**Kick-off: small toy quadcopter, scorpion theme**

We sell toys online and need a palm-sized quadcopter for teenage and adult beginners to fly indoors. Plan for 200,000 a year. It will sell with our existing four-channel 2.4 GHz transmitter and USB charger. The charger serves one 3.7 V lithium-polymer cell through a BT2.0 plug.

**What it has to do**
- Fly for 9 minutes on a charge, drawing no more than 7.4 W in steady hover.
- Lift at least twice its own weight at full throttle, so a beginner can catch a bad descent.
- Weigh less than 45 g ready to fly.
- Fit our 170 x 170 x 60 mm tray with the propellers fitted and in any position.
- Survive a level fall from 1 m onto a hard floor with nothing structural broken.
- Stop all rotors within 0.5 s when one is caught in hair or carpet.
- Be visible in a dim room, and show from 5 m which way it is pointing.

**Returns**
Most returns of toys like this come from crash damage, and we would rather post a spare than replace the aircraft. The customer should change the battery, a propeller or the outer body without tools, and a motor without soldering. Nothing should work loose in a courier's van.

**Cost**
The aircraft alone, without transmitter, charger and packaging, should leave the factory at €9 or less.

**Who makes it**
A toy factory that shapes plastics and assembles by hand. It does no metalwork, so metal items must be bought finished. Its moulds do not fill reliably much below 0.6 mm, except where a section tapers to an edge.

Please come back with a layout, the sizes that matter, and an honest list of what still needs testing.

# The design

**Nine minutes from one small cell**

The power budget comes first. 7.4 W at 3.7 V is 2 A, and 9 minutes at 2 A is 0.30 Ah. I take a 330 mAh pouch, 37 x 20 x 7 mm with its protection circuit. It lasts 0.33 / 2 x 60 = 9.9 minutes to empty, so the reserve is thin. With this cell I estimate 38 g all up, or 9.5 g of thrust per rotor in hover.

The €9 settles the motors. Brushless ones would last longer, but each needs a three-phase controller. Four brushed coreless motors need one transistor and one diode each, and a second transistor for a brake. Gearing would allow larger, slower propellers, but adds gears and shafts that break in a crash. So I use direct drive with a bought 7 x 20 mm motor on a 1 mm shaft.

The motor gives 0.68 mN·m per ampere: 0.8 mN·m lasting at 1.2 A, and 1.2 mN·m at a 1.8 A peak. For a 56 mm propeller I estimate 0.5 mN·m at about 14,000 rpm in hover, and 23 g of thrust at the peak. Four give 92 g, or 2.4 times the weight.

I check a larger and a smaller size:
- On the same centres the tray would allow 75 mm. At a fixed torque, thrust falls as diameter grows: 23 x 56 / 75 = 17 g, only 1.8 times the weight.
- A 45 mm propeller has to turn (56 / 45)² = 1.5 times as fast for the same thrust, or nearly 22,000 rpm in hover. That means more noise indoors and more wear in the motor's plain bushes.

At 56 mm I estimate the hover current at 4 x 0.8 A x 55 % duty, plus 0.07 A for electronics and lamps. That is 1.8 A or 6.8 W, 8 % under the 7.4 W, but only on estimates.

The shafts stand on a 95 mm square, which leaves 39 mm between neighbouring discs and room for a body in the middle. Diagonal rotors turn alike, so there are two hands of propeller and of motor. The blades are moulded nylon, about 0.65 mm thick over their outer half and 0.25 mm at the trailing edge, because the factory's moulds fill nothing much thinner. Each hub has a 0.95 mm bore pressed 4 mm onto the shaft. No screw or clip holds it, so it pulls straight off; whether fingers are enough has to be tested.

**Landing on the arms**

The four motors are over a third of the weight and sit at the ends of the arms. With skids under the belly, a fall would whip them down on their arms. I put a leg under each motor, so the floor stops the heavy items directly and the arms carry only the middle.

I estimate 8 N per foot in a 1 m fall. The foot is 77 mm from the centre and the arm leaves the centre frame at 21 mm, so the root sees 8 x 56 = 450 N·mm. A one-piece nylon cross would be the cheapest frame. To stay at 40 MPa its arms would need to be 4.1 mm square and solid, 2.4 times as heavy per millimetre as a 3 mm carbon tube, with no room for wires. In the pultruded tube, 3 mm square with a 2 mm bore, the same moment gives 450 / 3.6 = 125 MPa, against roughly 1,000 MPa along the fibres of such tube. Full thrust adds only about 3 MPa. The tube is bought cut to 43.7 mm.

Square tube also sets the motor shafts parallel without a jig. It is pressed into 2.9 mm sockets, 9 mm deep in the frame and 7.5 mm in the motor mount. With the tolerances of both, the fit is 0.02 to 0.18 mm tight.

The tubes hardly bend, so the centre frame has to be the spring. It is a nylon moulding with a ring of 1.6 mm walls tying the four sockets together. I estimate 40 MPa in that ring.

Each motor mount is one nylon moulding: four open ribs round the can, the tube's socket, a lamp seat and the leg. It is symmetrical enough to serve all four corners from one mould. The can presses up against a lip, so thrust goes straight into the moulding. A separate cup, held by one screw, closes it from below and lets the motor come out.

**A body that comes off, a battery that slides out**

A moulded body at 0.6 mm would weigh about half as much again as one vacuum formed in PVC with a 0.3 mm wall, and forming tools are cheaper. I form it, with horns in front and a plated tail that ends in a sting. Four keyholes in its rim snap over the arms, so there are no screws. It lifts out between the propellers with about 1.5 mm to spare in plan.

With the battery on top, every change would mean taking the body off. I hang it underneath in a nylon cradle, and it slides out to the rear. Lying level, the cell's top would be 0.2 mm above the body's rim, so the bed slopes 4° down to the tail. A foam pad above takes up play and swelling. A sprung catch holds the cell until a thumb presses a lever under the belly. I estimate that it lets go at 3.5 N, which is 36 times the weight of the cell and its plug.

The battery socket is snapped into the frame's tail, mouth down. The frame takes the customer's push and pull, not the solder joints. The plug hangs in the cell's path, so the battery cannot be drawn out while connected.

**Wires, and a caught rotor**

Each arm carries two motor leads and two lamp leads inside its tube. They end in small plugs on a 30 mm square board. Motors have two poles and lamps three, so a lamp's plug cannot enter a motor's socket, where it would meet the cell without a resistor.

A stalled winding of 0.87 Ω would draw 3.7 / 0.87 = 4.3 A through plugs rated at 2 A. The board therefore measures each motor's current and holds it to 1.8 A. Four motors then take 7.2 A, below the cell's 25 x 0.33 = 8.25 A. A rotor blocked for 0.3 s cuts the power to all four, and a second transistor on each motor then shorts its winding as a brake.

A lamp points down under each arm. Four blue ones would show the aircraft in the dark but not its nose, so the front pair is blue and the rear pair red, with 91 and 220 Ω in series for about 8 mA each. Front propellers are green and rear ones black.

**Building it**

The leads are fed through the empty mount first, then lamp, motor, cup and screw go on. The tube slides over the four leads and is pressed in. The foam pad and cradle go onto the frame, then the four arms are pressed in. Board, battery socket and plugs follow, then body, propellers and battery. Threading the leads is slow hand work, and I accept it to keep them out of the propellers.

**Against the memo**

- Tray: met. 95 + 56 = 151 mm each way over the discs and just over 50 mm high, in 170 x 170 x 60 mm.
- Mass: 38 g estimated; to be weighed.
- Flight time and hover power: 9.9 minutes at 2 A and 6.8 W on paper; to be tested. An ageing cell will eat the reserve; if too little is left, the cell and its cradle must grow.
- Thrust: 2.4 times the weight on paper; to be tested on a fresh cell and a nearly empty one.
- 1 m fall: to be tested, with dry nylon as well, which is stiffer and raises the load.
- Rotor stop: missed on paper. The power is cut after 0.3 s. Without a brake the free rotors would still turn at about half their hover speed 0.2 s later. The shorted winding slows a rotor of about 70 g·mm² with a time constant of 0.13 s, and with the drag of the air I estimate a seventh of the hover speed after the same 0.2 s. That still misses the 0.5 s, so before release the cut must come sooner. How soon has to be tested with the firmware, as too short a wait could stop the motors at take-off; the stop is then to be timed from full throttle with one rotor caught.
- Courier's van: the catch and the body's snaps are to be tested in the packed tray, and so are the tubes' and propellers' press fits, which loosen as nylon creeps.
- Battery and body without tools: to be tested. Neither needs a tool, but the force to free the catch and the snaps is only estimated, and a swollen cell will slide harder.
- Propeller without tools: to be tested. The press fit may hold tighter than fingers can pull. The force has to be worked out for 0.02 to 0.08 mm of interference, and the 4 mm grip shortened if need be.
- Motor without soldering: to be tested with customers. Nothing on it is soldered to the board, but the can is a tight press fit, and the new leads must be threaded through the arm and latched into their plug. If customers fail, the spare must be a wired arm, and the frame's sockets must open to let its plugs through.
- Visibility and heading: to be tested. Seen from the side, the blue and red lamps stand 82 mm apart, or 0.9° at 5 m, but end on they nearly line up. Beginners must name the heading from 5 m in a dim room, from all sides; if they cannot, a lamp that shows only from behind must be added.
- €9: not costed. Brushed motors, one mount for all corners and the formed body serve it; the carbon tubes, the threading and the four brake transistors work against it. Parts prices and the timed threading of 800,000 arms a year must be added up before release.
- Transmitter and charger: one 3.7 V cell with a BT2.0 plug suits the charger. Its charging current and the transmitter's radio protocol are still to be had from you.

One more weakness bears on returns. Both hands of propeller fit every shaft, and each colour includes both hands. A customer can fit the wrong one, so each hand has its own letter, 2 to 2.3 mm high, moulded on top of the hub, and the body has the matching letter printed over each arm: H at front right and rear left, X at the other two. The letters only guide; a wrong propeller still goes on. That stays open; different shaft diameters for the two hands would rule it out. The model still lacks the earlier cut.

design.py (build123d, millimetres) builds the pieces and their assembly, and ends with product, the parts list, where each made piece names the folder of its shop programs. Its other words: bodies: what moves as one, the first standing still; joins: how the copies of a body hold; joints: a tree, each at 0 in the pose drawn; cables: drawn only; order: each copy with the way it comes from, and how far; show: about six seconds of the product at work; yearly: how many are made in a year; spec: the ratings, loads, sizes and flows of such a product; drives: what moves each axis; balances: it walks, flies, swims or balances; tolerances: datums, sizes and fits that matter, by piece. Part 1 of 2:

FILE: design.py
"""Toy quadcopter with a scorpion canopy: four coreless motors on an X of square booms. The nose points to -y."""
import functools
import math
from bisect import bisect
from itertools import accumulate

from build123d import *


# ---- Layout. Heights are from the floor; along an arm, x runs outward from the motor's axis.
SPAN = 95
ARM_R = SPAN / math.sqrt(2)
ARMS = {"front right": 225, "front left": 315, "rear left": 45, "rear right": 135}
SPINS = dict(zip(ARMS, ("CCW", "CW", "CCW", "CW")))  # seen from above
BLADE_ANGLES = {"front right": 128, "front left": 50, "rear left": 120, "rear right": 49}
DRAFT, TAPER, ROOT_R = 1, 0.1, 0.25  # degrees on walls; mm a side on posts; fillets at roots
SHUT_OFF = 3  # degrees a side where the halves of a mould close on each other

# ---- Boom, a length of pultruded carbon tube, and its sockets
BOOM, BOOM_Z = 3, 32
BOOM_BORE, BOOM_TOL = 2, 0.03  # the band is across the outer faces
BOOM_START, BOOM_END = 12, -11.5  # from the middle, and from the motor
BOOM_LENGTH = ARM_R + BOOM_END - BOOM_START
SOCKET, SOCKET_R = 4.5, 0.6
SOCKET_BORE, SOCKET_LEAD = BOOM - 0.1, 0.2  # a press fit on all four faces, held to +-0.05 by a square plug gauge in conditioned nylon
PASSAGE = 2.2  # for the four leads of an arm

# ---- Motor: a 0720 coreless unit; depths run down from the can's top face
MOTOR_D, MOTOR_L, MOTOR_TOP = 7, 20, 33.8
SHAFT_D, SHAFT_OUT = 1, 5
SHAFT_IN = 19.1
CAN_WALL, CAP_FLANGE, CAP_DEPTH, CAP_BORE = 0.4, 0.6, 3.4, 5
SLEEVE_D, SLEEVE_NOSE, SLEEVE_END = 2.4, 0.5, 14.5
BUSH_D, BUSH_L, BUSH_PLAY = 1.8, 1.5, 0.04
MAGNET_D, MAGNET_START = 4.8, 1.2
COIL_D, COIL_BORE, COIL_START, COIL_END = 5.9, 5.1, 1.6, 16
COMMUTATOR_D, COMMUTATOR_END, COIL_HUB = 1.6, 18.4, 1.4
BRUSH_T, BRUSH_W, BRUSH_Z = 0.15, 0.8, -17.6
CAN_NOTCH_W, CAN_NOTCH_H = 0.9, 0.5  # where the can's rim is staked into its cap

# ---- Motor mount with its leg
RIB_R, RIB_T, RIB_PITCH, RIB_Z, MOUNT_TOP = 4.5, 1.15, 2.65, 25.6, 35
RIB_TIP, RIB_TIP_R = 6.7, 1.2
MOUNT_BORE, MOUNT_BORE_TOL = MOTOR_D - 0.1, 0.045  # a press fit that takes the motor's torque, gauged on conditioned nylon; the lip and the screwed cup trap the can
LIP_BORE, BORE_LEAD = 5, 0.3
PIP_X, PIP_D, PIP_H = 4.6, 1.4, 0.2  # the gate's stub on the top rib
SPINE_X, SOCKET_MOUTH = -6.2, -19
WIREWAY_X, WIREWAY_W = -5.2, 1.6  # its roof slopes, and so turns the motor's leads into the socket
KEEL_T = 2.2
LAMP_X, LAMP_BOSS_D, LAMP_BOSS_Z = -9.5, 4.4, 22.3
LAMP_D, LAMP_L, LAMP_PITCH, LAMP_TOP = 3, 5.3, 2.54, 25.5  # a flangeless T-1 lamp
LAMP_BORE, LAMP_WAY, LAMP_LEAD, LAMP_LEAD_L = LAMP_D + 0.1, 1.4, 0.4, 1.5
CRUSH, CRUSH_R = 0.1, 0.3  # V ribs that the lamp flattens by so much a side
LEG_T, LEG_IN, LEG_NECK_Z = 1, 4.3, 32.3
FLANGE_T, FLANGE_W = 1.7, 0.7  # the stiff back edge of the leg
SHIN_T, SHIN_W, SHIN_BLEND, SHIN_SINK_D = 2.2, 0.9, 7, 2.7  # below the screw both edges are thicker, against a sideways landing
LEG_BACK = [(9.2, 29.4), (8.7, 21), (8.6, 14), (9.1, 7), (10.2, 1.5)]
LEG_FRONT = [(9.3, 1), (6, 5.6), (4.7, 9), (LEG_IN + 0.05, 12)]
LEG_HOLES, LEG_HOLE_D = [(7.3, 27.9), (7, 23.8), (6.7, 19.5), (6.6, 16), (6.8, 10.7), (7.5, 6.6)], 1.9
FOOT_X, FOOT_R = 9.9, 1.15

# ---- Screws: thread-forming, 1.2 x 4, pan head with a cross recess
SCREW_D, SCREW_L, SCREW_HEAD_D, SCREW_HEAD_H, SCREW_POINT = 1.2, 4, 2.3, 1, 0.96
PILOT_D, CLEAR_D = 0.95, 1.35
CUP_SCREW, LEG_BOSS_D, LEG_BOSS_L = (5.65, 13.5), 2.6, 3.4

# ---- Motor cup
CUP_RINGS = [(12.1, 14), (15.4, 16.55), (17.95, 19.1)]
CUP_BORE, CUP_SEAT_D = MOTOR_D + 0.15, 5.4
CUP_SPINE_X, CUP_SPINE_W, CUP_SPINE_Z = -6, 3.2, 11.2
CUP_FLAT = LEG_IN - 0.1
LUG_Y, LUG_T, LUG_D = 1.2, 0.8, 2.6
LUG_SLOT = 0.5  # the cup is pushed home on a long or a short motor before its screw is driven

# ---- Propeller, from the hub's underside
PROP_D, PROP_Z = 56, 34.8
HUB_D, HUB_H, BUTTON_D, BUTTON_H = 3.3, 5.7, 3.7, 0.8
HUB_BORE, HUB_BORE_TOL, HUB_LEAD = SHAFT_D - 0.05, 0.03, 0.2  # a press fit all round
LETTER_W, LETTER_H, LETTER_T, LETTER_RISE = 1.8, 2, 0.6, 0.2  # raised on the hub's top: H turns anticlockwise, X clockwise
ROOT_FROM, ROOT_TO, ROOT_Z = -56, 44, 1.9  # over these degrees the button runs down into each blade's root, so that nothing is undercut
BLADE_CAMBER, TRAILING_T = 0.05, 0.25  # of the chord; the trailing edge's thickness
AEROFOIL = [(0.02, 0.55), (0.09, 0.88), (0.3, 1), (0.6, 0.97), (0.85, 0.87), (0.94, 0.7)]  # shares of chord and thickness; full aft so that it fills
TIP_RAKE = 11
# radius; across and height of the leading edge, and of the trailing edge; greatest thickness
BLADE = [(0.9, 0.8, 4.5, -0.9, 2.5, 0.9), (4.5, 2.1, 4.8, -2.7, 2.0, 0.8), (9, 3.1, 5.0, -3.7, 2.1, 0.72), (14, 3.5, 5.0, -4.2, 2.5, 0.68),
         (19, 3.3, 5.0, -4.3, 3.0, 0.66), (24, 2.6, 4.9, -3.9, 3.5, 0.65), (28.5, 1.7, 4.7, -3.2, 3.8, 0.64)]

# ---- Canopy. Rows are y, the two edges in x at the skirt's foot, the top, and the fullness of the arch (2: an ellipse).
RIM_Z, SKIRT_Z, CANOPY_T, CANOPY_DRAFT = 27, 24, 0.3, 3
HEAD = [(-37, -15, 15, 45, 6), (-29, -16, 16, 47.5, 5.5), (-21, -17.8, 17.8, 49, 4.6), (-13, -20.4, 20.4, 49.6, 3.8),
        (-5, -20.9, 20.9, 49.6, 3.5), (3, -19.6, 19.6, 48.8, 3.3)]
HORN = [(-36, 12.5, 23.2, 34.6, 4.5), (-30, 11.5, 23.8, 37.4, 4), (-24, 11, 24.2, 40, 3.5), (-18, 10.5, 24.3, 42.2, 3.3),
        (-12, 10, 24, 43.4, 3.3), (-6, 9.5, 22.9, 43.4, 3.3), (1, 9, 20.2, 41, 3)]
CHEEK = [(-30, 20, 22.8, 31, 2.4), (-26.5, 19, 25, 36, 2.8), (-22, 18.5, 25.8, 39.4, 3), (-17, 18.3, 25.8, 42, 3),
         (-12, 18.3, 24.9, 42.6, 2.7), (-8.5, 18.3, 23.5, 40.3, 2.4), (-6, 18.5, 21.5, 34, 2.2)]
BROW = [(-28, 12.4, 16, 35.4, 3), (-24, 12.6, 17, 39.9, 3), (-19, 13, 17.9, 43.7, 3), (-15, 13.2, 18.5, 46.3, 3), (-11, 13, 18.8, 46.9, 3), (-7, 12.8, 18.2, 45.6, 3)]
# the back and the tail's overlapping plates: y, half width, top, fullness
BACK = [(-7, 21.9, 50.3, 3.4), (1, 21.2, 50, 3.2), (4.5, 20.7, 49.3, 3.1),
        (5.3, 20.6, 48.2, 3), (6.3, 20.4, 48.4, 3), (13.5, 19.3, 46.4, 3),
        (14.3, 19.1, 45.4, 2.9), (15.3, 18.8, 45.6, 2.9), (17.5, 17.8, 44.7, 2.7), (21, 14.6, 43.6, 2.7),
        (21.8, 14.2, 42.4, 2.7), (22.8, 13.8, 42.7, 2.8), (25, 13.3, 42.3, 2.9), (28, 12.5, 41.7, 3),
        (28.8, 12.2, 40.6, 2.8), (29.8, 12, 41.1, 2.9), (34.5, 10.8, 41, 3),
        (35.3, 10.5, 40.1, 2.8), (36.3, 10.3, 40.7, 2.9), (40, 9.3, 41.1, 3),
        (40.8, 9, 40.4, 2.8), (42, 8.7, 40.9, 2.9), (44, 8.1, 41.2, 2.9), (46.5, 7.4, 41.1, 2.9), (48.5, 6.8, 40.6, 2.9), (50.2, 6.2, 39.8, 3), (52.5, 5.5, 37.5, 3.4)]
FLANK, FLANK_LEAN = [(30, 20), (12.3, 22.6), (4.2, 53)], 4  # the plates die out in the tail's flat sides; x and y at the rim
KNOB_AT, KNOB_R, KNOB_FRONT, KNOB_BACK = (0, 46.8, 38.6), 4.3, 5.6, 3.6  # the sting at the tail's end
NOSE_PLAN = [(0, -35.6), (13.7, -30.2), (20.2, -34.5), (24.6, -29.2), (28, -22)]
NOSE_R, NOSE_LEAN, NOSE_EDGE_R, BROW_R = 1.6, 4, 1.1, 1.8
FACE_TIP, FACE_RISE, FACE_FALL = (-34.4, 37.6), 0.76, 0.42  # y and z of the nose; slopes of its two facets along y and x
WINDOW, WINDOW_R, WINDOW_DEPTH, WINDOW_BEVEL = [(1.6, -32.4), (12.1, -28.1), (13.4, -15.8), (1.6, -21.6)], 0.9, 0.9, 0.6
CHEVRON_Y, CHEVRON_Z, CHEVRON_SWEEP, CHEVRON_LEAN = 0, 50, 10, 8
TAIL_END, TAIL_LEAN = 51.5, 4
EYE_AT, EYE_R, EYE_FRONT, EYE_BACK = (11.4, -7, 47.8), 2.5, 6.4, 3.4  # formed blisters, which the print leaves clear for the status lamps
KEYHOLE_D, KEYHOLE_SLIT, KEYHOLE_SHOULDER = 4.4, 2.4, 50  # the slit snaps over a boom, and its sloping shoulders let go again
KEYHOLE_MOUTH, KEYHOLE_FLARE = 4, 30  # its lead-in at the rim
KEYHOLE_FROM, KEYHOLE_TO = 20.5, 39

# ---- Centre frame: all of it lies under the canopy
FRAME_SOCKET, FRAME_MOUTH, STOP_T = 5, 21, 0.8
DECK_Z, DECK_T = BOOM_Z - FRAME_SOCKET / 2, 0.8
WALL_AT, WALL_T, KERB_TOP, BEAM_Z = 11.3, 1.6, 33.4, 26.5  # the ring of walls is the spring that takes a fall onto the feet: from 1 m, 8 N an arm and 40 MPa
DECK_HALF = WALL_AT + WALL_T / 2
LANE_W, LANE_Z = 2.1, 31.8  # the notches in which the motors' leads cross the side walls
BOSS_D, BOARD_SCREW_Y, CRADLE_SCREW_X, PILOT_DEPTH = 2.8, 12.4, 13.1, 3.9
BOARD_SCREWS = [(0, -BOARD_SCREW_Y), (0, BOARD_SCREW_Y)]
CRADLE_SCREWS = [(-CRADLE_SCREW_X, 0), (CRADLE_SCREW_X, 0)]
SPRUE_AT = (12.1, -5.5)  # a boss under one side wall
REST_D, REST_R = 1.6, 16.5
TRAY_W, TRAY_END, TRAY_TOP, TRAY_T, COMB_T = 11, 18.2, 33.2, 1, 1.2
COMB_Z, COMB_PINCH, COMB_FLARE = 31.7, 0.9, 10  # a lead lies at this height in a notch of 0.9 of its diameter
SKID_X, SKID_W, SKID_Y, SKID_L, SKID_RAMP = 3.6, 3.2, 8.3, 2.5, 4.5
SEAT_Y, SEAT_T, SEAT_PLAY, LEDGE_W, LEDGE_T = 30, 1.2, 0.1, 0.5, 0.9  # the battery socket's seat in the tail, level with the canopy's rim
HOOK_W, HOOK_BARB, HOOK_H = 3, 0.6, 1.3  # the width is at the seat's foot, and narrows toward the barb

# ---- Cell and cradle
CELL_W, CELL_L, CELL_H, CELL_R = 20, 37, 7, 1.5  # a 702035 pouch with 2 mm of protection board taped to its end
BAY_W, BAY_L, BAY_H = CELL_W + 1, CELL_L + 0.8, CELL_H + 0.8  # room for the pack's tolerance and for 10 % of swelling
CELL_Z, CELL_TILT = 20.2, 4  # tail down, so that it slides out under the canopy's rim
PAD_W, PAD_L, PAD_T, PAD_R, PAD_Y = 16, 18, 3, 1.5, -1  # foam under the deck; the cell's slope squeezes it, by a quarter on average
CRADLE_T, RAIL_IN, RAIL_END, RAIL_KERB_H, END_STOP_H = 1, 7, 12.5, 2.2, 3
POST_D, POST_Y = 1.6, 13.1
FLARE_L, FLARE_W = 4, 1.6  # the bay's mouth widens by so much a side
WELL_D, WELL_BORE, WELL_T = 4.6, 3.2, 0.9
ROCKER_W, ROCKER_T, ROCKER_SINK, ROCKER_GAP, BAR_W = 6, 2.2, 0.3, 1.2, 3  # a rocker on a twisting bar: a catch behind, a thumb piece in front
CATCH_H, CATCH_LAND, CATCH_L, CATCH_TIP = 1.6, 0.8, 6.5, 0.5  # it frees at 3.5 N, or at 9.5 N on the thumb piece
THUMB_L, THUMB_DROP, THUMB_T = 13.5, 2.2, 1.5

# ---- Board and plugs
BOARD, BOARD_T, BOARD_CORNER, BOARD_Z = 30, 0.8, 3, 36.4  # high enough for the headers' pins to clear the frame's walls
BOARD_TOP = BOARD_Z + BOARD_T
BOARD_HOLE_D = 1.4
HEADER_ROW, MOTOR_HEADER_AT, LAMP_HEADER_AT = 11.9, 2.8, 7.4  # pin rows from the middle; places along the board's edges
POWER_PADS, POWER_HOLE_D = [(3, 12.7), (-3, 12.7)], 1.2  # plus, minus
AERIAL_PAD, AERIAL_HOLE_D = (2.7, -12.8), 0.6
PIN_PITCH, PIN_D, PIN_L, PIN_HOLE_D = 1.25, 0.35, 2.2, 0.5  # Molex PicoBlade 53047 and 51021
POLES = {"motor": 2, "lamp": 3}  # a lamp's plug is too wide for a motor's header; its middle pole is idle, so a motor's plug closes no circuit in its place
HEADER_END, HEADER_W, HEADER_H, HEADER_WALL, HEADER_FLOOR, HEADER_OFFSET = 1.5, 3.2, 4.2, 0.45, 1.2, 0.45
PLUG_H, PLUG_KEY = 5.4, 0.6
POWER_PITCH, POWER_SOCKET, POWER_KEY, POWER_ENGAGED = 2, (7, 4, 9), (5.4, 2.6), 5  # the envelope of a BT2.0 pair
POWER_AT, POWER_GRIP, POWER_LEAD_Z = (0, SEAT_Y, RIM_Z + LEDGE_T), 0.03, 7.4  # the socket's mouth looks down; its leads leave forward
BARB_Z = POWER_AT[2] + POWER_SOCKET[2] + SEAT_PLAY
GRIP, GRIP_RIB, GRIP_RIBS = (7, 4.4, 8), 0.4, 3  # the plug's body, which hangs free under the tail
LEAD_COLOURS = {"CW": ("red", "blue"), "CCW": ("white", "black")}  # plus, minus: they tell the two kinds of motor apart
CELL_LEAD_H = (4.2, 2.8)  # plus, minus
MOTOR_WIRE, LAMP_WIRE, POWER_WIRE, AERIAL_WIRE = 0.6, 0.52, 1.3, 0.6  # over the insulation of AWG 28, 32, 22 and 30; 50058 contacts take the first two
WIRE_BEND, WIRE_APART = 3.1, 0.4  # bend radius in diameters; from the boom's axis
MOTOR_TURN_R, LAMP_TURN_R, LAMP_LANE_Z = 10, 7.4, 35.2  # where the leads leave the line of their boom under the board
AERIAL_WAY = [(15, -28.5, 31.5), (15.5, -29, 25)]  # its tip peeps out under the nose

UP = (Align.CENTER, Align.CENTER, Align.MIN)
DOWN = (Align.CENTER, Align.CENTER, Align.MAX)


def tan(degrees):
    return math.tan(math.radians(degrees))


# ================================================================ canopy
def arch(y, x0, x1, top, n):
    """A drafted arch across the canopy, closed along the skirt's foot."""
    x, half, high = (x0 + x1) / 2, (x1 - x0) / 2, top - SKIRT_Z
    lean = min(tan(CANOPY_DRAFT) * high, 0.5 * half)
    turns = [k * math.pi / 400 for k in range(401)]
    rise = [math.sin(t) ** (2 / n) if 0 < k < 400 else 0 for k, t in enumerate(turns)]
    fine = [Vector(x + (half - lean * r) * math.copysign(abs(math.cos(t)) ** (2 / n), math.cos(t)), y, SKIRT_Z + high * r) for t, r in zip(turns, rise)]
    run = [0, *accumulate(math.hypot((b.X - a.X) / half, (b.Z - a.Z) / high) for a, b in zip(fine, fine[1:]))]
    spots = [(bisect(run, s := run[-1] * k / 16) - 1, s) for k in range(1, 16)]
    points = [fine[0], *(fine[i] + (fine[i + 1] - fine[i]) * ((s - run[i]) / (run[i + 1] - run[i])) for i, s in spots), fine[-1]]
    return Wire([Edge.make_spline(points, parameters=list(range(17))), Edge.make_line(points[-1], points[0])])


def swell(rows, wall, ruled=False):
    """A body lofted through arches; with a wall, the room inside it."""
    arches = []
    for k, (y, x0, x1, top, n) in enumerate(rows):
        a, b = rows[max(k - 1, 0)], rows[min(k + 1, len(rows) - 1)]
        left, right, down = (wall * min(math.hypot(1, (b[i] - a[i]) / (b[0] - a[0])), 2) for i in (1, 2, 3))
        arches.append(arch(y + wall * ((k == 0) - (k == len(rows) - 1)), x0 + left, x1 - right, top - down, n))
    return Solid.make_loft(arches, ruled)


def window(wall):
    """The bevelled dent of the window panel on the +x side: a plan outline dropped onto two slanted planes."""
    sink, outlines = WINDOW_DEPTH + wall * math.hypot(1, FACE_RISE, FACE_FALL), []
    for grow, lift in ((wall / 2, -sink), (wall / 2 + 2 * WINDOW_BEVEL, 2 * WINDOW_DEPTH - sink)):
        with BuildSketch(mode=Mode.PRIVATE) as plan:
            Polygon(*WINDOW, align=None)
            fillet(plan.vertices(), WINDOW_R)
            if grow:
                offset(amount=grow)
        slant = Matrix([[1, 0, 0, 0], [0, 1, 0, 0], [-FACE_FALL, FACE_RISE, 1, FACE_TIP[1] - FACE_RISE * FACE_TIP[0] + lift], [0, 0, 0, 1]])
        outlines.append(plan.wire().transform_geometry(slant))
    return Solid.make_loft(outlines, True)


def blister(at, r, front, back, wall):
    """A teardrop that lies along y."""
    x, y, z = at
    spine = Axis((x, 0, z), (0, 1, 0))
    with BuildPart() as drop:
        with BuildSketch(Plane.XY.offset(z)):
            with BuildLine():
                nose = EllipticalCenterArc((x, y), r - wall, front - 2 * wall, start_angle=-90, arc_size=90)
                tail = EllipticalCenterArc((x, y), r - wall, back - wall, start_angle=0, arc_size=90)
                Line(tail @ 1, nose @ 0)
            make_face()
        revolve(axis=spine)
    return drop.part.solid().rotate(spine, 90)


def cut_to_nose(body, wall):
    """The body cut back to the nose's drafted skirt, with the new edge rounded."""
    with BuildPart() as trimmed:
        add(body)
        with BuildSketch(Plane.XY.offset(SKIRT_Z - 1)) as plan:
            right = [*NOSE_PLAN, (NOSE_PLAN[-1][0], TAIL_END)]
            Polygon(*right, *((-x, y) for x, y in right[:0:-1]), align=None)
            fillet(plan.vertices().filter_by_position(Axis.Y, NOSE_PLAN[0][1] - 1, NOSE_PLAN[-1][1] - 1), NOSE_R)
            if wall:
                offset(amount=-wall)
        extrude(amount=CHEVRON_Z, dir=(0, tan(NOSE_LEAN), 1), mode=Mode.INTERSECT)
        fillet(trimmed.edges(Select.NEW).filter_by_position(Axis.Z, RIM_Z, CHEVRON_Z), NOSE_EDGE_R - wall)
    return trimmed.part


@functools.cache
def canopy_form(wall):
    """The canopy as a solid down to the skirt's foot; with a wall, its inside, which is the forming tool."""
    with BuildPart() as head:
        add(swell(HEAD, wall))
        for side in (1, -1):
            facet = Plane((0, *FACE_TIP), z_dir=(side * FACE_FALL, -FACE_RISE, 1))
            split(bisect_by=facet.offset(-wall), keep=Keep.BOTTOM)
        facets = [face for face in head.faces().filter_by(GeomType.PLANE) if face.normal_at().Z > 0.5]
        fillet([edge for face in facets for edge in face.edges() if edge.center().Y > HEAD[0][0] + 1], BROW_R - wall)
    with BuildPart() as back:
        add(swell([(y, -half, half, top, n) for y, half, top, n in BACK], wall, ruled=True))
        split(bisect_by=Plane((0, TAIL_END, RIM_Z), z_dir=(0, 1, tan(TAIL_LEAN))).offset(-wall), keep=Keep.BOTTOM)
        with BuildSketch(Plane.XY.offset(CHEVRON_Z)):
            reach = 30
            ends = CHEVRON_Y + wall - reach * tan(CHEVRON_SWEEP)
            Polygon((0, CHEVRON_Y + wall), (-reach, ends), (-reach, -reach), (reach, -reach), (reach, ends), align=None)
        extrude(amount=reach, dir=(0, tan(CHEVRON_LEAN), 1), both=True, mode=Mode.SUBTRACT)
        for side in (1, -1):
            with BuildSketch(Plane.XY.offset(RIM_Z)):
                corners = [(side * (x - wall), y - wall) for x, y in (*FLANK, (FLANK[0][0], FLANK[-1][1]))]
                Polygon(*corners[::-side], align=None)
            extrude(amount=reach, dir=(-side * tan(FLANK_LEAN), -tan(FLANK_LEAN), 1), both=True, mode=Mode.SUBTRACT)
    with BuildPart() as form:
        add(cut_to_nose(head.part, wall))
        dent = window(wall)
        add([dent, dent.mirror(Plane.YZ)], mode=Mode.SUBTRACT)
        for body in (cut_to_nose(swell(HORN, wall), wall), swell(CHEEK, wall), swell(BROW, wall)):
            add([body, body.mirror(Plane.YZ)])
        add(back.part)
        add([blister((side * EYE_AT[0], *EYE_AT[1:]), EYE_R, EYE_FRONT, EYE_BACK, wall) for side in (1, -1)])
        add(blister(KNOB_AT, KNOB_R, KNOB_FRONT, KNOB_BACK, wall))
    return form.part


def keyhole_flank():
    """One side of a keyhole, across and up from the boom's axis: from its round head down the shoulder, the slit and the lead-in, to below the rim."""
    r, slit, rim = KEYHOLE_D / 2, KEYHOLE_SLIT / 2, RIM_Z - BOOM_Z
    x, z = r * math.sin(math.radians(KEYHOLE_SHOULDER)), -r * math.cos(math.radians(KEYHOLE_SHOULDER))
    return [(x, z), (slit, z - (x - slit) * tan(KEYHOLE_SHOULDER)), (slit, rim + (KEYHOLE_MOUTH / 2 - slit) / tan(KEYHOLE_FLARE)),
            (KEYHOLE_MOUTH / 2 + tan(KEYHOLE_FLARE), rim - 1)]


def make_canopy():
    with BuildPart() as canopy:
        add(canopy_form(0))
        split(bisect_by=Plane.XY.offset(RIM_Z), keep=Keep.TOP)
        add(canopy_form(CANOPY_T), mode=Mode.SUBTRACT)
        for angle in ARMS.values():
            with BuildSketch(Plane.YZ.rotated((0, 0, angle)).offset(KEYHOLE_FROM)):
                with Locations((0, BOOM_Z)):
                    Circle(KEYHOLE_D / 2)
                    Polygon(*((-x, z) for x, z in keyhole_flank()), *keyhole_flank()[::-1], align=None)
            extrude(amount=KEYHOLE_TO - KEYHOLE_FROM, mode=Mode.SUBTRACT)
    return canopy.part


# ================================================================ arm
def rib_section(z0, z1):
    """A rib seen along the arm: drafted both ways from the parting at y = 0."""
    reach = RIB_R + 0.5
    thin = reach * tan(DRAFT)
    return [(0, z0), (reach, z0 + thin), (reach, z1 - thin), (0, z1), (-reach, z1 - thin), (-reach, z0 + thin)]


def boom_pocket(plane, depth):
    """The square bore of a socket, with a lead-in; the plane lies on the mouth and looks inward."""
    with BuildPart() as pocket:
        with BuildSketch(plane):
            Rectangle(SOCKET_BORE, SOCKET_BORE)
        extrude(amount=depth)
        with BuildSketch(plane):
            Rectangle(SOCKET_BORE + 2 * SOCKET_LEAD, SOCKET_BORE + 2 * SOCKET_LEAD)
        extrude(amount=3 * SOCKET_LEAD, taper=25)
    return pocket.part


def ribbed_bore(plane, d, pin_d, depth, lead):
    """A round bore with four crush ribs that grip a pin, and a lead-in; the plane lies on the mouth and looks inward."""
    with BuildPart() as bore:
        with BuildSketch(plane):
            Circle(d / 2)
            with PolarLocations(pin_d / 2 - CRUSH + CRUSH_R, 4, 45):
                RegularPolygon(CRUSH_R, 3, rotation=180, mode=Mode.SUBTRACT)
        extrude(amount=depth)
        with Locations(plane):
            Cone(d / 2 + lead, pin_d / 2 - 1.5 * CRUSH, 1.5 * BORE_LEAD, align=UP)
    return bore.part


def leg_flanges(neck):
    """The thick edges of the leg: all down its back, and from the screw to the foot in front."""
    with BuildPart() as flanges:
        with BuildSketch(Plane.XZ):
            with BuildLine():
                inside = [(x - FLANGE_W, z - 0.3 * (k == 0)) for k, (x, z) in enumerate(LEG_BACK)]
                Polyline(inside[0], (neck - FLANGE_W, LEG_NECK_Z - 0.3), (neck - FLANGE_W, MOTOR_TOP), (neck, MOTOR_TOP), (neck, LEG_NECK_Z), LEG_BACK[0])
                Spline(*LEG_BACK)
                Line(LEG_BACK[-1], inside[-1])
                Spline(*inside)
            make_face()
        extrude(amount=SHIN_T / 2, both=True)
        with BuildSketch(Plane.XZ):
            with BuildLine():
                inside = [LEG_BACK[-1], *((x + SHIN_W, z) for x, z in LEG_FRONT[1:])]
                Spline(*LEG_FRONT)
                Polyline(LEG_FRONT[-1], (LEG_IN, CUP_SCREW[1]), CUP_SCREW, inside[-1])
                Spline(*inside)
                Line(inside[0], LEG_FRONT[0])
            make_face()
        extrude(amount=SHIN_T / 2, both=True)
        with BuildSketch(Plane.YZ):
            knee = CUP_SCREW[1] + LEG_BOSS_D / 2
            half = [(SHIN_T / 2, 0), (SHIN_T / 2, knee), (FLANGE_T / 2, knee + SHIN_BLEND), (FLANGE_T / 2, MOUNT_TOP)]
            Polygon(*half, *((-y, z) for y, z in half[::-1]), align=None)
        extrude(amount=2 * FOOT_X, mode=Mode.INTERSECT)
        for turn in (90, -90):
            with Locations(*[Location((x, 0, z), (turn, 0, 0)) * Pos(0, 0, LEG_T / 2) for x, z in LEG_HOLES if z < knee + SHIN_BLEND]):
                Cone(LEG_HOLE_D / 2 - 0.05, SHIN_SINK_D / 2, (SHIN_T - LEG_T) / 2, align=UP, mode=Mode.SUBTRACT)
    return flanges.part


def make_motor_mount():
    mouth = Plane((SOCKET_MOUTH, 0, BOOM_Z), x_dir=(0, 1, 0), z_dir=(1, 0, 0))
    ribs = [(RIB_Z + k * RIB_PITCH, RIB_Z + k * RIB_PITCH + RIB_T) for k in range(3)] + [(RIB_Z + 3 * RIB_PITCH, MOUNT_TOP)]
    tip, socket_z = RIB_TIP - RIB_TIP_R, BOOM_Z - SOCKET / 2
    flank = math.acos((RIB_R - RIB_TIP_R) / tip)
    c, s = math.cos(flank), math.sin(flank)
    with BuildPart() as mount:
        # four pointed ribs round the can
        with BuildSketch(Plane.XY.offset(RIB_Z)):
            Circle(RIB_R)
            with Locations((tip, 0)):
                Circle(RIB_TIP_R)
            Polygon((RIB_R * c, -RIB_R * s), (tip + RIB_TIP_R * c, -RIB_TIP_R * s), (tip + RIB_TIP_R * c, RIB_TIP_R * s), (RIB_R * c, RIB_R * s), align=None)
        extrude(amount=MOUNT_TOP - RIB_Z)
        with BuildSketch(Plane.YZ):
            for z0, z1 in ribs:
                Polygon(*rib_section(z0, z1), align=None)
        extrude(amount=RIB_TIP + 1, both=True, mode=Mode.INTERSECT)
        with Locations((PIP_X, 0, MOTOR_TOP)):
            Cylinder(PIP_D / 2, MOUNT_TOP + PIP_H - MOTOR_TOP, align=UP)
        # spine, socket, keel and lamp boss
        with BuildSketch(Plane.YZ.offset(SPINE_X)):
            Polygon(*rib_section(RIB_Z, MOUNT_TOP), align=None)
            with Locations((0, BOOM_Z)):
                Rectangle(SOCKET, MOTOR_L, mode=Mode.INTERSECT)
        extrude(amount=-SPINE_X - LIP_BORE / 2)
        with BuildSketch(mouth):
            RectangleRounded(SOCKET, SOCKET, SOCKET_R)
        extrude(amount=SPINE_X - SOCKET_MOUTH)
        with BuildSketch(Plane.XZ):
            Polygon((SOCKET_MOUTH + 1, socket_z), (LAMP_X, RIB_Z + 0.6), (SPINE_X, RIB_Z + 0.6), (SPINE_X, socket_z), align=None)
        extrude(amount=KEEL_T / 2, both=True)
        with Locations((LAMP_X, 0, LAMP_BOSS_Z)):
            Cylinder(LAMP_BOSS_D / 2, socket_z + SOCKET_R - LAMP_BOSS_Z, align=UP)
        # leg, foot and the boss for the cup's screw
        with BuildSketch(Plane.XZ):
            with BuildLine():
                neck = RIB_TIP - 0.3
                Polyline(LEG_FRONT[-1], (LEG_IN, CUP_SCREW[1]), (LEG_IN, RIB_Z), (LIP_BORE / 2, RIB_Z), (LIP_BORE / 2, MOTOR_TOP), (neck, MOTOR_TOP), (neck, LEG_NECK_Z), LEG_BACK[0])
                Spline(*LEG_BACK)
                Line(LEG_BACK[-1], LEG_FRONT[0])
                Spline(*LEG_FRONT)
            make_face()
        extrude(amount=LEG_T / 2, both=True)
        add(leg_flanges(neck))
        with Locations((FOOT_X, 0, FOOT_R)):
            Sphere(FOOT_R)
        with BuildSketch(Plane.XZ.offset(-LUG_Y)):
            with Locations(CUP_SCREW):
                Circle(LEG_BOSS_D / 2)
        extrude(amount=LEG_BOSS_L)
        with BuildSketch(Plane.XZ):
            with Locations(*LEG_HOLES):
                Circle(LEG_HOLE_D / 2)
        extrude(amount=RIB_R, both=True, mode=Mode.SUBTRACT)
        with BuildSketch(Plane.XZ):
            with Locations(CUP_SCREW):
                Circle(PILOT_D / 2)
        extrude(amount=LEG_BOSS_L, both=True, mode=Mode.SUBTRACT)
        # seats of motor, lamp and boom, and the ways for their leads
        with Locations((0, 0, RIB_Z)):
            Cylinder(MOUNT_BORE / 2, MOTOR_TOP - RIB_Z, align=UP, mode=Mode.SUBTRACT)
            Cone(MOUNT_BORE / 2 + BORE_LEAD, MOUNT_BORE / 2, 1.5 * BORE_LEAD, align=UP, mode=Mode.SUBTRACT)
            Cylinder(LIP_BORE / 2, MOUNT_TOP - RIB_Z, align=UP, mode=Mode.SUBTRACT)
        with BuildSketch(Plane.XZ):
            roof = BOOM_Z + PASSAGE / 2
            Polygon((WIREWAY_X, RIB_Z), (0, RIB_Z), (0, roof + WIREWAY_X), (WIREWAY_X, roof), align=None)
        extrude(amount=WIREWAY_W / 2, both=True, mode=Mode.SUBTRACT)
        add(ribbed_bore(Plane((LAMP_X, 0, LAMP_BOSS_Z)), LAMP_BORE, LAMP_D, LAMP_TOP - LAMP_BOSS_Z, TAPER / 2), mode=Mode.SUBTRACT)
        with BuildSketch(Plane((LAMP_X, 0, LAMP_TOP))):
            SlotOverall(LAMP_BORE - 0.02, LAMP_WAY)
        extrude(amount=BOOM_Z - LAMP_TOP, taper=DRAFT / 2, mode=Mode.SUBTRACT)
        add(boom_pocket(mouth, BOOM_END - SOCKET_MOUTH), mode=Mode.SUBTRACT)
        with BuildSketch(mouth.offset(BOOM_END - SOCKET_MOUTH)):
            Rectangle(PASSAGE, PASSAGE)
        extrude(amount=WIREWAY_X - BOOM_END, taper=DRAFT, mode=Mode.SUBTRACT)
    return mount.part


def make_motor_cup():
    bottom, seat, top = CUP_RINGS[0][0], MOTOR_TOP - MOTOR_L, CUP_RINGS[-1][1]
    with BuildPart() as cup:
        with Locations((0, 0, bottom)):
            Cylinder(RIB_R, top - bottom, align=UP)
        with BuildSketch(Plane.YZ):
            for z0, z1 in CUP_RINGS:
                Polygon(*rib_section(z0, z1), align=None)
        extrude(amount=RIB_R, both=True, mode=Mode.INTERSECT)
        # a strip along the leg, and the hollow spine for the motor's leads
        with Locations((CUP_FLAT, 0, bottom + 0.2)):
            Box(CUP_FLAT - CUP_SEAT_D / 2, 2 * LUG_Y, top - bottom - 0.4, align=(Align.MAX, Align.CENTER, Align.MIN))
        split(bisect_by=Plane.YZ.offset(CUP_FLAT), keep=Keep.BOTTOM)
        with BuildSketch(Plane.XY.offset(CUP_SPINE_Z)) as spine:
            with Locations((CUP_SPINE_X, 0)):
                Rectangle(-CUP_SPINE_X - CUP_SEAT_D / 2 - 0.3, CUP_SPINE_W, align=(Align.MIN, Align.CENTER))
            fillet(spine.vertices().group_by(Axis.X)[0], 0.6)
        extrude(amount=top - CUP_SPINE_Z)
        # the slotted lug that lies on the leg's boss
        with BuildSketch(Plane.XZ.offset(-LUG_Y)):
            with Locations(CUP_SCREW):
                SlotCenterToCenter(LUG_SLOT, LUG_D, rotation=90)
                Rectangle(CUP_SCREW[0] - CUP_SEAT_D / 2 - 0.5, LUG_D, align=(Align.MAX, Align.CENTER))
                SlotCenterToCenter(LUG_SLOT, CLEAR_D, rotation=90, mode=Mode.SUBTRACT)
        extrude(amount=-LUG_T)
        with Locations((0, 0, seat)):
            Cylinder(CUP_BORE / 2, top - seat, align=UP, mode=Mode.SUBTRACT)
        with Locations((0, 0, top)):
            Cone(CUP_BORE / 2, CUP_BORE / 2 + BORE_LEAD / 2, BORE_LEAD, align=DOWN, mode=Mode.SUBTRACT)
            Cylinder(CUP_SEAT_D / 2, top - CUP_SPINE_Z, align=DOWN, mode=Mode.SUBTRACT)
            Box(-WIREWAY_X, WIREWAY_W, top - CUP_SPINE_Z, align=(Align.MAX, Align.CENTER, Align.MAX), mode=Mode.SUBTRACT)
    return cup.part


def make_boom():
    with BuildPart() as boom:
        with BuildSketch(Plane.YZ):
            Rectangle(BOOM, BOOM)
            Rectangle(BOOM_BORE, BOOM_BORE, mode=Mode.SUBTRACT)
        extrude(amount=BOOM_LENGTH)
    return boom.part


# ================================================================ propeller
def on_camber(row, hand, share):
    """A point of the blade's middle surface at one radius, so far from the leading edge toward the trailing edge."""
    r, lead_y, lead_z, trail_y, trail_z, _ = row
    crown = 4 * share * (1 - share) * BLADE_CAMBER * (lead_y - trail_y)
    return Vector(r, hand * (lead_y + share * (trail_y - lead_y)), lead_z + share * (trail_z - lead_z) + crown)


def blade_section(row, hand):
    """A cambered aerofoil with a round nose, which thins to its trailing edge."""
    chord = on_camber(row, hand, 1) - on_camber(row, hand, 0)
    half = Vector(0, 0, chord.length / abs(chord.Y) / 2)
    stations = [*((share, thick * row[-1]) for share, thick in AEROFOIL), (1, TRAILING_T)]
    upper, lower = ([on_camber(row, hand, share) + half * side * thick for share, thick in stations] for side in (1, -1))
    steps = [math.sqrt(share) for share, _ in stations]
    outline = Edge.make_spline([*upper[::-1], on_camber(row, hand, 0), *lower], parameters=[*(-step for step in steps[::-1]), 0, *steps])
    return Wire([outline, Edge.make_line(lower[-1], upper[-1])])


def propeller(hand):
    """hand 1 lifts when it turns anticlockwise seen from above, -1 is its mirror image but for the letter on the hub."""
    corner, neck = BLADE[-1][1], HUB_H - BUTTON_H
    tip = Plane((math.sqrt((PROP_D / 2) ** 2 - corner ** 2), hand * corner, 0), z_dir=(1, -hand * tan(TIP_RAKE), 0))
    with BuildPart() as blade:
        add(Solid.make_loft([blade_section(row, hand) for row in BLADE]))
        split(bisect_by=tip, keep=Keep.BOTTOM)
    with BuildPart() as prop:
        with BuildSketch(Plane.XZ) as hub:
            Polygon((0, 0), (HUB_D / 2 - TAPER, 0), (HUB_D / 2, neck - 0.3), (BUTTON_D / 2, neck), (BUTTON_D / 2 - TAPER / 2, HUB_H), (0, HUB_H), align=None)
            fillet(hub.vertices().group_by(Axis.Y)[-1].sort_by(Axis.X)[-1], 0.4)
        revolve(axis=Axis.Z)
        for turn in (0, 180):
            with BuildSketch(Plane.XZ.rotated((0, 0, turn + min(hand * ROOT_FROM, hand * ROOT_TO)))):
                Polygon((SHAFT_D, ROOT_Z - 1), (BUTTON_D / 2, ROOT_Z), (BUTTON_D / 2, neck), (SHAFT_D, neck), align=None)
            revolve(axis=Axis.Z, revolution_arc=ROOT_TO - ROOT_FROM)
        # both letters read the same upside down, and so keep the balance
        with BuildSketch(Plane.XY.offset(neck)):
            if hand > 0:
                with GridLocations(LETTER_W - LETTER_T, 0, 2, 1):
                    Rectangle(LETTER_T, LETTER_H)
                Rectangle(LETTER_W - LETTER_T, LETTER_T)
            else:
                for turn in (45, -45):
                    Rectangle(LETTER_T, math.hypot(LETTER_W, LETTER_H), rotation=turn)
        extrude(amount=BUTTON_H + LETTER_RISE, taper=DRAFT)
        with PolarLocations(0, 2):
            add(blade.part)
        Cylinder(HUB_BORE / 2, MOTOR_TOP + SHAFT_OUT - PROP_Z, align=UP, mode=Mode.SUBTRACT)
        Cone(HUB_BORE / 2 + HUB_LEAD, HUB_BORE / 2, 1.5 * HUB_LEAD, align=UP, mode=Mode.SUBTRACT)
    return prop.part


def make_propeller_ccw():
    return propeller(1)


def make_propeller_cw():
    return propeller(-1)


# ================================================================ centre frame and cradle
def bed_z(y):
    return CELL_Z - y * tan(CELL_TILT)


def hook_lane():
    """The room across the battery socket's seat in which its hooks stand. It narrows upward, as do the mould's pins under the barbs."""
    with BuildPart() as lane:
        with BuildSketch(Plane.YZ):
            with Locations((SEAT_Y, RIM_Z)):
                Trapezoid(HOOK_W, BARB_Z + HOOK_H - RIM_Z, 90 - SHUT_OFF, align=(Align.CENTER, Align.MIN))
        extrude(amount=TRAY_W / 2, both=True)
    return lane.part


def socket_seat():
    """A pocket for the battery socket on an arm behind the rear tray: two ledges take the plug's pull, two hooks its push,
    and two ribs carry both to the ring of walls."""
    width, depth = (size + 2 * SEAT_PLAY for size in POWER_SOCKET[:2])
    outer, floor = width + 2 * SEAT_T, DECK_Z + DECK_T
    front, back, deck = SEAT_Y - depth / 2 - SEAT_T, SEAT_Y + depth / 2 + SEAT_T, Plane.XY.offset(DECK_Z)
    with BuildPart() as hooks:
        with BuildSketch(deck):
            with Locations((0, SEAT_Y)):
                Rectangle(outer, HOOK_W)
        extrude(amount=BARB_Z + HOOK_H - DECK_Z, taper=DRAFT)
        add(hook_lane(), mode=Mode.INTERSECT)
    with BuildPart() as between_hooks:
        with BuildSketch(Plane.XZ.offset(-SEAT_Y)):
            side = width / 2
            half = [(side + (BARB_Z - RIM_Z) * tan(DRAFT), RIM_Z), (side, BARB_Z), (side - HOOK_BARB, BARB_Z), (side - HOOK_BARB, BARB_Z + HOOK_H / 4), (side + SEAT_PLAY, BARB_Z + HOOK_H)]
            Polygon(*half, *((-x, z) for x, z in half[::-1]), align=None)
        extrude(amount=HOOK_W, both=True)
        add(hook_lane(), mode=Mode.INTERSECT)
    with BuildPart() as ribs:
        with BuildSketch(deck):
            inner = TRAY_W / 2 - WALL_T
            Polygon((inner, WALL_AT), (TRAY_W / 2, WALL_AT), (TRAY_W / 2, TRAY_END), (outer / 2, front), (inner, front), align=None)
            mirror(about=Plane.YZ)
        extrude(amount=FRAME_SOCKET, taper=DRAFT)
        split(bisect_by=Plane((0, front, TRAY_TOP), z_dir=(0, DECK_Z + FRAME_SOCKET - TRAY_TOP, front - TRAY_END)), keep=Keep.BOTTOM)
    with BuildPart() as seat:
        with BuildSketch(deck):
            half = [(TRAY_W / 2, TRAY_END - COMB_T), (TRAY_W / 2, TRAY_END), (outer / 2, front), (outer / 2, back)]
            Polygon(*half, *((-x, y) for x, y in half[::-1]), align=None)
        extrude(amount=TRAY_TOP - DECK_Z, taper=DRAFT)
        with BuildSketch(Plane.XY.offset(TRAY_TOP)):
            half = [(TRAY_W / 2 - TRAY_T, TRAY_END), (outer / 2 - TRAY_T, front)]
            Polygon(*half, *((-x, y) for x, y in half[::-1]), align=None)
        extrude(amount=floor - TRAY_TOP, taper=DRAFT, mode=Mode.SUBTRACT)
        with BuildSketch(deck):
            with Locations((0, SEAT_Y)):
                Rectangle(outer, back - front)
        extrude(amount=RIM_Z - DECK_Z, taper=DRAFT)
        with Locations((0, SEAT_Y, floor)):
            Box(2 * outer, depth, POWER_SOCKET[2], align=UP, mode=Mode.SUBTRACT)
        with BuildSketch(Plane(POWER_AT)):
            Rectangle(width, depth)
        extrude(amount=POWER_SOCKET[2], taper=-DRAFT, mode=Mode.SUBTRACT)
        with Locations((0, SEAT_Y, RIM_Z)):
            Box(width, depth - 2 * LEDGE_W, LEDGE_T, align=UP, mode=Mode.SUBTRACT)
        add(ribs.part)
        add(hooks.part)
        add(between_hooks.part, mode=Mode.SUBTRACT)
    return seat.part


def make_centre_frame():
    start, top, deck = BOOM_START - STOP_T, DECK_Z + FRAME_SOCKET, Plane.XY.offset(DECK_Z)
    under = Plane(deck.origin, x_dir=(1, 0, 0), z_dir=(0, 0, -1))
    with BuildPart() as frame:
        with BuildSketch(deck):
            Rectangle(2 * DECK_HALF, 2 * DECK_HALF)
            Rectangle(TRAY_W, 2 * TRAY_END)
        extrude(amount=DECK_T, taper=DRAFT)
        # four walls tie the sockets together; those at the sides reach down beside the cell, and open toward the tail
        with BuildSketch(deck):
            with GridLocations(0, 2 * WALL_AT, 1, 2):
                Rectangle(2 * DECK_HALF, WALL_T)
        extrude(amount=FRAME_SOCKET, taper=DRAFT)
        with BuildSketch(deck):
            with GridLocations(2 * WALL_AT, 0, 2, 1):
                Rectangle(WALL_T, 2 * DECK_HALF)
        extrude(amount=KERB_TOP - DECK_Z, taper=DRAFT)
        with BuildSketch(under) as beams:
            with GridLocations(2 * WALL_AT, 0, 2, 1):
                Rectangle(WALL_T, 2 * DECK_HALF)
            chamfer(beams.vertices().group_by(Axis.Y)[0].sort_by(Axis.X)[1:3], WALL_T / 2)
        extrude(amount=DECK_Z - BEAM_Z, taper=DRAFT)
        for plane, high, bosses in ((deck, LANE_Z - DECK_Z, CRADLE_SCREWS), (under, DECK_Z - BEAM_Z, [*CRADLE_SCREWS, (SPRUE_AT[0], -SPRUE_AT[1])])):
            with Locations(plane), Locations(*bosses):
                Cone(BOSS_D / 2 + TAPER / 2, BOSS_D / 2, high, align=UP)
        # four sockets, each with a rest for the board
        with BuildSketch(deck):
            with PolarLocations(start, 4, 45):
                Rectangle(FRAME_MOUTH - start, FRAME_SOCKET + TAPER, align=(Align.MIN, Align.CENTER))
        extrude(amount=FRAME_SOCKET, taper=DRAFT)
        floor = frame.faces().filter_by(Plane.XY).sort_by_distance((0, 0, top))[0]
        fillet(floor.edges(), ROOT_R)
        with Locations((0, 0, LANE_Z)):
            with GridLocations(2 * WALL_AT, 2 * MOTOR_HEADER_AT, 2, 2):
                Box(2 * WALL_T, LANE_W, FRAME_SOCKET, align=UP, mode=Mode.SUBTRACT)
        with BuildSketch(Plane.XY.offset(top)):
            with PolarLocations(REST_R, 4, 45):
                Circle(REST_D / 2)
        extrude(amount=BOARD_Z - top, taper=DRAFT)
        with Locations(*[(x, y, DECK_Z) for x, y in BOARD_SCREWS]):
            Cone(BOSS_D / 2 + TAPER, BOSS_D / 2, BOARD_Z - DECK_Z, align=UP)
        # a tray at each end, whose notches hold the power leads and the aerial
        with BuildSketch(deck):
            Rectangle(TRAY_W, 2 * TRAY_END)
            Rectangle(TRAY_W - 2 * TRAY_T, 2 * (TRAY_END - COMB_T), mode=Mode.SUBTRACT)
            Rectangle(TRAY_W, 2 * WALL_AT, mode=Mode.SUBTRACT)
        extrude(amount=TRAY_TOP - DECK_Z, taper=DRAFT)
        add(socket_seat())
        for (x, y), d in [*((pad, POWER_WIRE) for pad in POWER_PADS), (AERIAL_PAD, AERIAL_WIRE)]:
            with BuildSketch(Plane.XZ.offset(-math.copysign(TRAY_END - COMB_T / 2, y))):
                half = [(COMB_PINCH * d / 2 + up * tan(COMB_FLARE), COMB_Z + up) for up in (-d / 2, TRAY_TOP - COMB_Z)]
                Polygon(*((x + w, z) for w, z in half), *((x - w, z) for w, z in half[::-1]), align=None)
            extrude(amount=COMB_T, both=True, mode=Mode.SUBTRACT)
        # two broad skids lead the cell in under the foam, and keep it from lifting over its catch
        for x in (-SKID_X, SKID_X):
            with BuildSketch(Plane.YZ.offset(x)) as skid:
                Polygon((SKID_Y, DECK_Z), *((y, bed_z(y) + BAY_H) for y in (SKID_Y, SKID_Y + SKID_L)), (SKID_Y + SKID_L + SKID_RAMP, DECK_Z), align=None)
                fillet(skid.vertices().filter_by_position(Axis.Y, BEAM_Z, DECK_Z - 1), DECK_T)
            extrude(amount=SKID_W / 2, both=True)
        # the booms' bores, with a notch in each stop for the leads
        for angle in ARMS.values():
            add(boom_pocket(frame_mouth(angle), FRAME_MOUTH - BOOM_START), mode=Mode.SUBTRACT)
        with Locations((0, 0, BOOM_Z - PASSAGE / 2)):
            with PolarLocations(BOOM_START, 4, 45):
                Box(2 * STOP_T, PASSAGE, FRAME_SOCKET, align=(Align.MAX, Align.CENTER, Align.MIN), mode=Mode.SUBTRACT)
        with Locations(*[(x, y, BOARD_Z) for x, y in BOARD_SCREWS]):
            Cylinder(PILOT_D / 2, PILOT_DEPTH, align=DOWN, mode=Mode.SUBTRACT)
            Cone(PILOT_D / 2, CLEAR_D / 2, BORE_LEAD, align=DOWN, mode=Mode.SUBTRACT)
        with Locations(*[(x, y, BEAM_Z) for x, y in CRADLE_SCREWS]):
            Cylinder(PILOT_D / 2, LANE_Z - BEAM_Z, align=UP, mode=Mode.SUBTRACT)
            Cone(CLEAR_D / 2, PILOT_D / 2, BORE_LEAD, align=UP, mode=Mode.SUBTRACT)
    return frame.part


def frame_mouth(angle):
    turn = Rot(0, 0, angle)
    return Plane(turn * Plane((FRAME_MOUTH, 0, BOOM_Z), x_dir=(0, 1, 0), z_dir=(-1, 0, 0)).location)


def at_cell():
    return Location((0, 0, CELL_Z), (-CELL_TILT, 0, 0))


def cradle_underside():
    return Plane(Pos(0, 0, -CRADLE_T) * at_cell())


def cradle_side():
    """The cell's plane of symmetry: x runs along the bed toward the tail, y up from it."""
    bed = Plane(at_cell())
    return Plane(bed.origin, x_dir=bed.y_dir, z_dir=bed.x_dir)

def make_battery_cradle():
    bed, end, wall, low = Plane(at_cell()), BAY_L / 2, BAY_W / 2, CELL_Z - ROCKER_T - CRADLE_T
    top, bottom = -ROCKER_SINK, -ROCKER_SINK - ROCKER_T
    guide = [(wall, RAIL_END - FLARE_L - POST_D), (wall + CRADLE_T, RAIL_END - FLARE_L - POST_D), (wall + CRADLE_T, RAIL_END - FLARE_L),
             (wall + CRADLE_T + FLARE_W, RAIL_END), (wall + FLARE_W, RAIL_END), (wall, RAIL_END - FLARE_L)]
    with BuildPart() as cradle:
        # two rails and a front bar, with room for the rocker and its bar between them
        with BuildSketch(bed):
            outline = [(RAIL_IN + CRADLE_T, -end - CRADLE_T), (WALL_AT + POST_D / 2, -POST_Y - POST_D / 2), (WALL_AT + POST_D / 2, RAIL_END - FLARE_L), guide[3]]
            Polygon(*outline, *((-x, y) for x, y in outline[::-1]), align=None)
            with Locations((0, -THUMB_L - ROCKER_GAP)):
                Rectangle(2 * RAIL_IN, BAY_L, align=(Align.CENTER, Align.MIN), mode=Mode.SUBTRACT)
            Rectangle(BAY_W, BAR_W + 2 * ROCKER_GAP, mode=Mode.SUBTRACT)
        extrude(amount=CRADLE_T, dir=(0, 0, -1))
        with BuildSketch(cradle_side()):
            Polygon((RAIL_END - 2 * CRADLE_T, 0), (RAIL_END, -CRADLE_T / 2), (RAIL_END + 1, -CRADLE_T / 2), (RAIL_END + 1, 0), align=None)
        extrude(amount=wall, both=True, mode=Mode.SUBTRACT)
        # a stop in front of the cell, and a kerb along each side
        with BuildSketch(bed):
            with Locations((0, -end - CRADLE_T / 2)):
                Rectangle(2 * RAIL_IN, CRADLE_T)
        extrude(amount=END_STOP_H, dir=(0, 0, 1))
        with BuildSketch(bed):
            with Locations((-wall - CRADLE_T / 2, -POST_Y), (wall + CRADLE_T / 2, -POST_Y)):
                Rectangle(CRADLE_T, POST_Y + RAIL_END - FLARE_L, align=(Align.CENTER, Align.MIN))
        extrude(amount=RAIL_KERB_H, dir=(0, 0, 1))
        # the front posts bear under the sockets; the rear ones flare to lead the cell in, and bear under the side walls
        foot = bed_z(-POST_Y) - CRADLE_T / 2
        with Locations((-WALL_AT, -POST_Y, foot), (WALL_AT, -POST_Y, foot)):
            Cone(POST_D / 2, POST_D / 2 - TAPER, DECK_Z - foot, align=UP)
        with BuildSketch(Plane.XY.offset(bed_z(RAIL_END) - CRADLE_T)):
            Polygon(*guide, align=None)
            mirror(about=Plane.YZ)
        extrude(amount=BEAM_Z - bed_z(RAIL_END) + CRADLE_T, taper=DRAFT / 2)
        # the screws go in from below, through two wells
        with Locations(*[(x, y, low) for x, y in CRADLE_SCREWS]):
            Cone(WELL_D / 2 + 1.5 * TAPER, WELL_D / 2, BEAM_Z - low, align=UP)
        split(bisect_by=cradle_underside(), keep=Keep.TOP)
        # the rocker: the cell rides over its ramp, and a push on the thumb piece under the belly swings the catch down
        with BuildSketch(cradle_side()):
            Polygon((-THUMB_L, -THUMB_DROP - THUMB_T), (-BAR_W / 2, bottom), (end + CATCH_L, bottom), (end + CATCH_L, bottom + CATCH_TIP),
                    (end + CATCH_LAND, CATCH_H), (end, CATCH_H), (end, top), (-BAR_W / 2, top), (-THUMB_L, -THUMB_DROP), align=None)
        extrude(amount=ROCKER_W / 2, both=True)
        with BuildSketch(bed.offset(bottom)):
            Rectangle(2 * CRADLE_SCREW_X, BAR_W)
        extrude(amount=ROCKER_T)
        with Locations(bed.offset(bottom)), Locations(*CRADLE_SCREWS):
            Cone(WELL_D / 2, WELL_D / 2 + TAPER / 2, ROCKER_T, align=UP)
        with Locations(*[(x, y, low) for x, y in CRADLE_SCREWS]):
            Cone(WELL_BORE / 2 + TAPER, WELL_BORE / 2, BEAM_Z - WELL_T - low, align=UP, mode=Mode.SUBTRACT)
            Cylinder(CLEAR_D / 2, BEAM_Z - low, align=UP, mode=Mode.SUBTRACT)
    return cradle.part


def make_cell_pad():
    with BuildPart() as pad:
        with BuildSketch():
            RectangleRounded(PAD_W, PAD_L, PAD_R)
        extrude(amount=PAD_T)
    return pad.part


# ================================================================ board
def board_outline():
    half, cut = BOARD / 2, BOARD / 2 - BOARD_CORNER
    return [(half, cut), (cut, half), (-cut, half), (-half, cut), (-half, -cut), (-cut, -half), (cut, -half), (half, -cut)]


def signs(arm):
    return tuple(math.copysign(1, f(math.radians(ARMS[arm]))) for f in (math.cos, math.sin))


def header_place(arm, kind):
    """x, y and turn of the header for an arm's motor (on the side edge) or lamp (on the front or rear edge)."""
    sx, sy = signs(arm)
    if kind == "motor":
        return sx * HEADER_ROW, sy * MOTOR_HEADER_AT, -90 * sx
    return sx * LAMP_HEADER_AT, sy * HEADER_ROW, 90 - 90 * sy


def header_pins(arm, kind):
    """From pin 1, which is plus, to the last, which is the return."""
    x, y, turn = header_place(arm, kind)
    steps = [(k - (POLES[kind] - 1) / 2) * PIN_PITCH for k in range(POLES[kind])]
    return [(x + step * math.cos(math.radians(turn)), y + step * math.sin(math.radians(turn))) for step in steps]


def make_flight_board():
    with BuildPart() as board:
        with BuildSketch():
            Polygon(*board_outline(), align=None)
            pins = [pin for arm in ARMS for kind in ("motor", "lamp") for pin in header_pins(arm, kind)]
            for spots, d in ((BOARD_SCREWS, BOARD_HOLE_D), (pins, PIN_HOLE_D), (POWER_PADS, POWER_HOLE_D), ([AERIAL_PAD], AERIAL_HOLE_D)):
                with Locations(*spots):
                    Circle(d / 2, mode=Mode.SUBTRACT)
        extrude(amount=BOARD_T)
    return board.part


# ================================================================ bought parts
def tube(outer, bore, z0, z1):
    with BuildPart() as ring:
        with BuildSketch(Plane.XY.offset(z0)):
            Circle(outer / 2)
            Circle(bore / 2, mode=Mode.SUBTRACT)
        extrude(amount=z1 - z0)
    return ring.part


def rim_notches():
    """The four bits of the can's rim that the cap's lugs take."""
    with BuildPart() as notches:
        add(tube(MOTOR_D, MOTOR_D - 2 * CAN_WALL, CAP_FLANGE - MOTOR_L, CAP_FLANGE - MOTOR_L + CAN_NOTCH_H))
        with BuildSketch(Plane.XY.offset(-MOTOR_L)):
            for turn in (45, -45):
                Rectangle(2 * MOTOR_D, CAN_NOTCH_W, rotation=turn)
        extrude(amount=CAP_DEPTH, mode=Mode.INTERSECT)
    return notches.part


def make_motor_can():
    """The drawn can with the bearing sleeve that is staked into its closed end."""
    with BuildPart() as can:
        Cylinder(MOTOR_D / 2, MOTOR_L - CAP_FLANGE, align=DOWN)
        fillet(can.edges().sort_by(Axis.Z)[-1], CAN_WALL)
        with Locations((0, 0, -CAN_WALL)):
            Cylinder(MOTOR_D / 2 - CAN_WALL, MOTOR_L, align=DOWN, mode=Mode.SUBTRACT)
        with Locations((0, 0, SLEEVE_NOSE)):
            Cylinder(SLEEVE_D / 2, SLEEVE_NOSE + SLEEVE_END, align=DOWN)
            Cylinder(BUSH_D / 2, SLEEVE_NOSE + SLEEVE_END, align=DOWN, mode=Mode.SUBTRACT)
        add(rim_notches(), mode=Mode.SUBTRACT)
    return can.part


def make_motor_bush():
    return tube(BUSH_D, SHAFT_D + BUSH_PLAY, 0, BUSH_L)


def make_motor_magnet():
    return tube(MAGNET_D, SLEEVE_D, -SLEEVE_END, -MAGNET_START)


def motor_end_cap(hand):
    """The plastic cap with its two brushes, which trail on the commutator; hand as for the propeller."""
    with BuildPart() as cap:
        with Locations((0, 0, -MOTOR_L)):
            Cylinder(MOTOR_D / 2, CAP_FLANGE, align=UP)
            Cylinder(MOTOR_D / 2 - CAN_WALL, CAP_DEPTH, align=UP)
        add(rim_notches())
        with Locations((0, 0, -SHAFT_IN)):
            Cylinder(CAP_BORE / 2, CAP_DEPTH, align=UP, mode=Mode.SUBTRACT)
        with Locations((0, 0, BRUSH_Z)):
            with PolarLocations(COMMUTATOR_D / 2, 2):
                with Locations((0, hand * (COMMUTATOR_D / 3 - CAP_BORE / 2) / 2)):
                    Box(BRUSH_T, CAP_BORE / 2 + COMMUTATOR_D / 3, BRUSH_W, align=(Align.MIN, Align.CENTER, Align.CENTER))
    return cap.part


def make_motor_end_cap_ccw():
    return motor_end_cap(1)


def make_motor_end_cap_cw():
    return motor_end_cap(-1)


def make_motor_shaft():
    """The shaft with the commutator and the coil's hub moulded on it."""
    with BuildPart() as shaft:
        with Locations((0, 0, SHAFT_OUT)):
            Cylinder(SHAFT_D / 2, SHAFT_OUT + SHAFT_IN, align=DOWN)
        chamfer(shaft.edges().filter_by(GeomType.CIRCLE), 0.1)
        with Locations((0, 0, -COIL_END)):
            Cylinder(COIL_BORE / 2, COIL_HUB, align=UP)
            Cylinder(COMMUTATOR_D / 2, COMMUTATOR_END - COIL_END, align=DOWN)
    return shaft.part


def make_motor_coil():
    return tube(COIL_D, COIL_BORE, -COIL_END, -COIL_START)


def make_lamp():
    """From its base, dome down."""
    with BuildPart() as lamp:
        Cylinder(LAMP_D / 2, LAMP_L, align=DOWN)
        fillet(lamp.edges().sort_by(Axis.Z)[0], LAMP_D / 2 - 0.1)
        with GridLocations(LAMP_PITCH, 0, 2, 1):
            Box(LAMP_LEAD, LAMP_LEAD, LAMP_LEAD_L, align=UP)
    return lamp.part


def make_screw():
    with BuildPart() as screw:
        with BuildSketch(Plane.XZ):
            r, head = SCREW_D / 2, SCREW_HEAD_D / 2
            Polygon((0, -SCREW_L), (0.1, -SCREW_L), (r, SCREW_POINT - SCREW_L), (r, 0), (head, 0), (head, 0.58 * SCREW_HEAD_H), (0.65 * head, SCREW_HEAD_H), (0, SCREW_HEAD_H), align=None)
        revolve(axis=Axis.Z)
        with Locations((0, 0, SCREW_HEAD_H)):
            for turn in (0, 90):
                Box(SCREW_D + 0.1, 0.3, 0.6 * SCREW_HEAD_H, rotation=(0, 0, turn), align=DOWN, mode=Mode.SUBTRACT)
    return screw.part


def make_cell():
    with BuildPart() as cell:
        with BuildSketch(Plane.XZ):
            RectangleRounded(CELL_W, CELL_H, CELL_R, align=(Align.CENTER, Align.MIN))
        extrude(amount=CELL_L / 2, both=True)
        fillet(cell.faces().sort_by(Axis.Y)[0].edges(), CELL_R / 2)
    return cell.part


def header_length(poles):
    return (poles - 1) * PIN_PITCH + 2 * HEADER_END
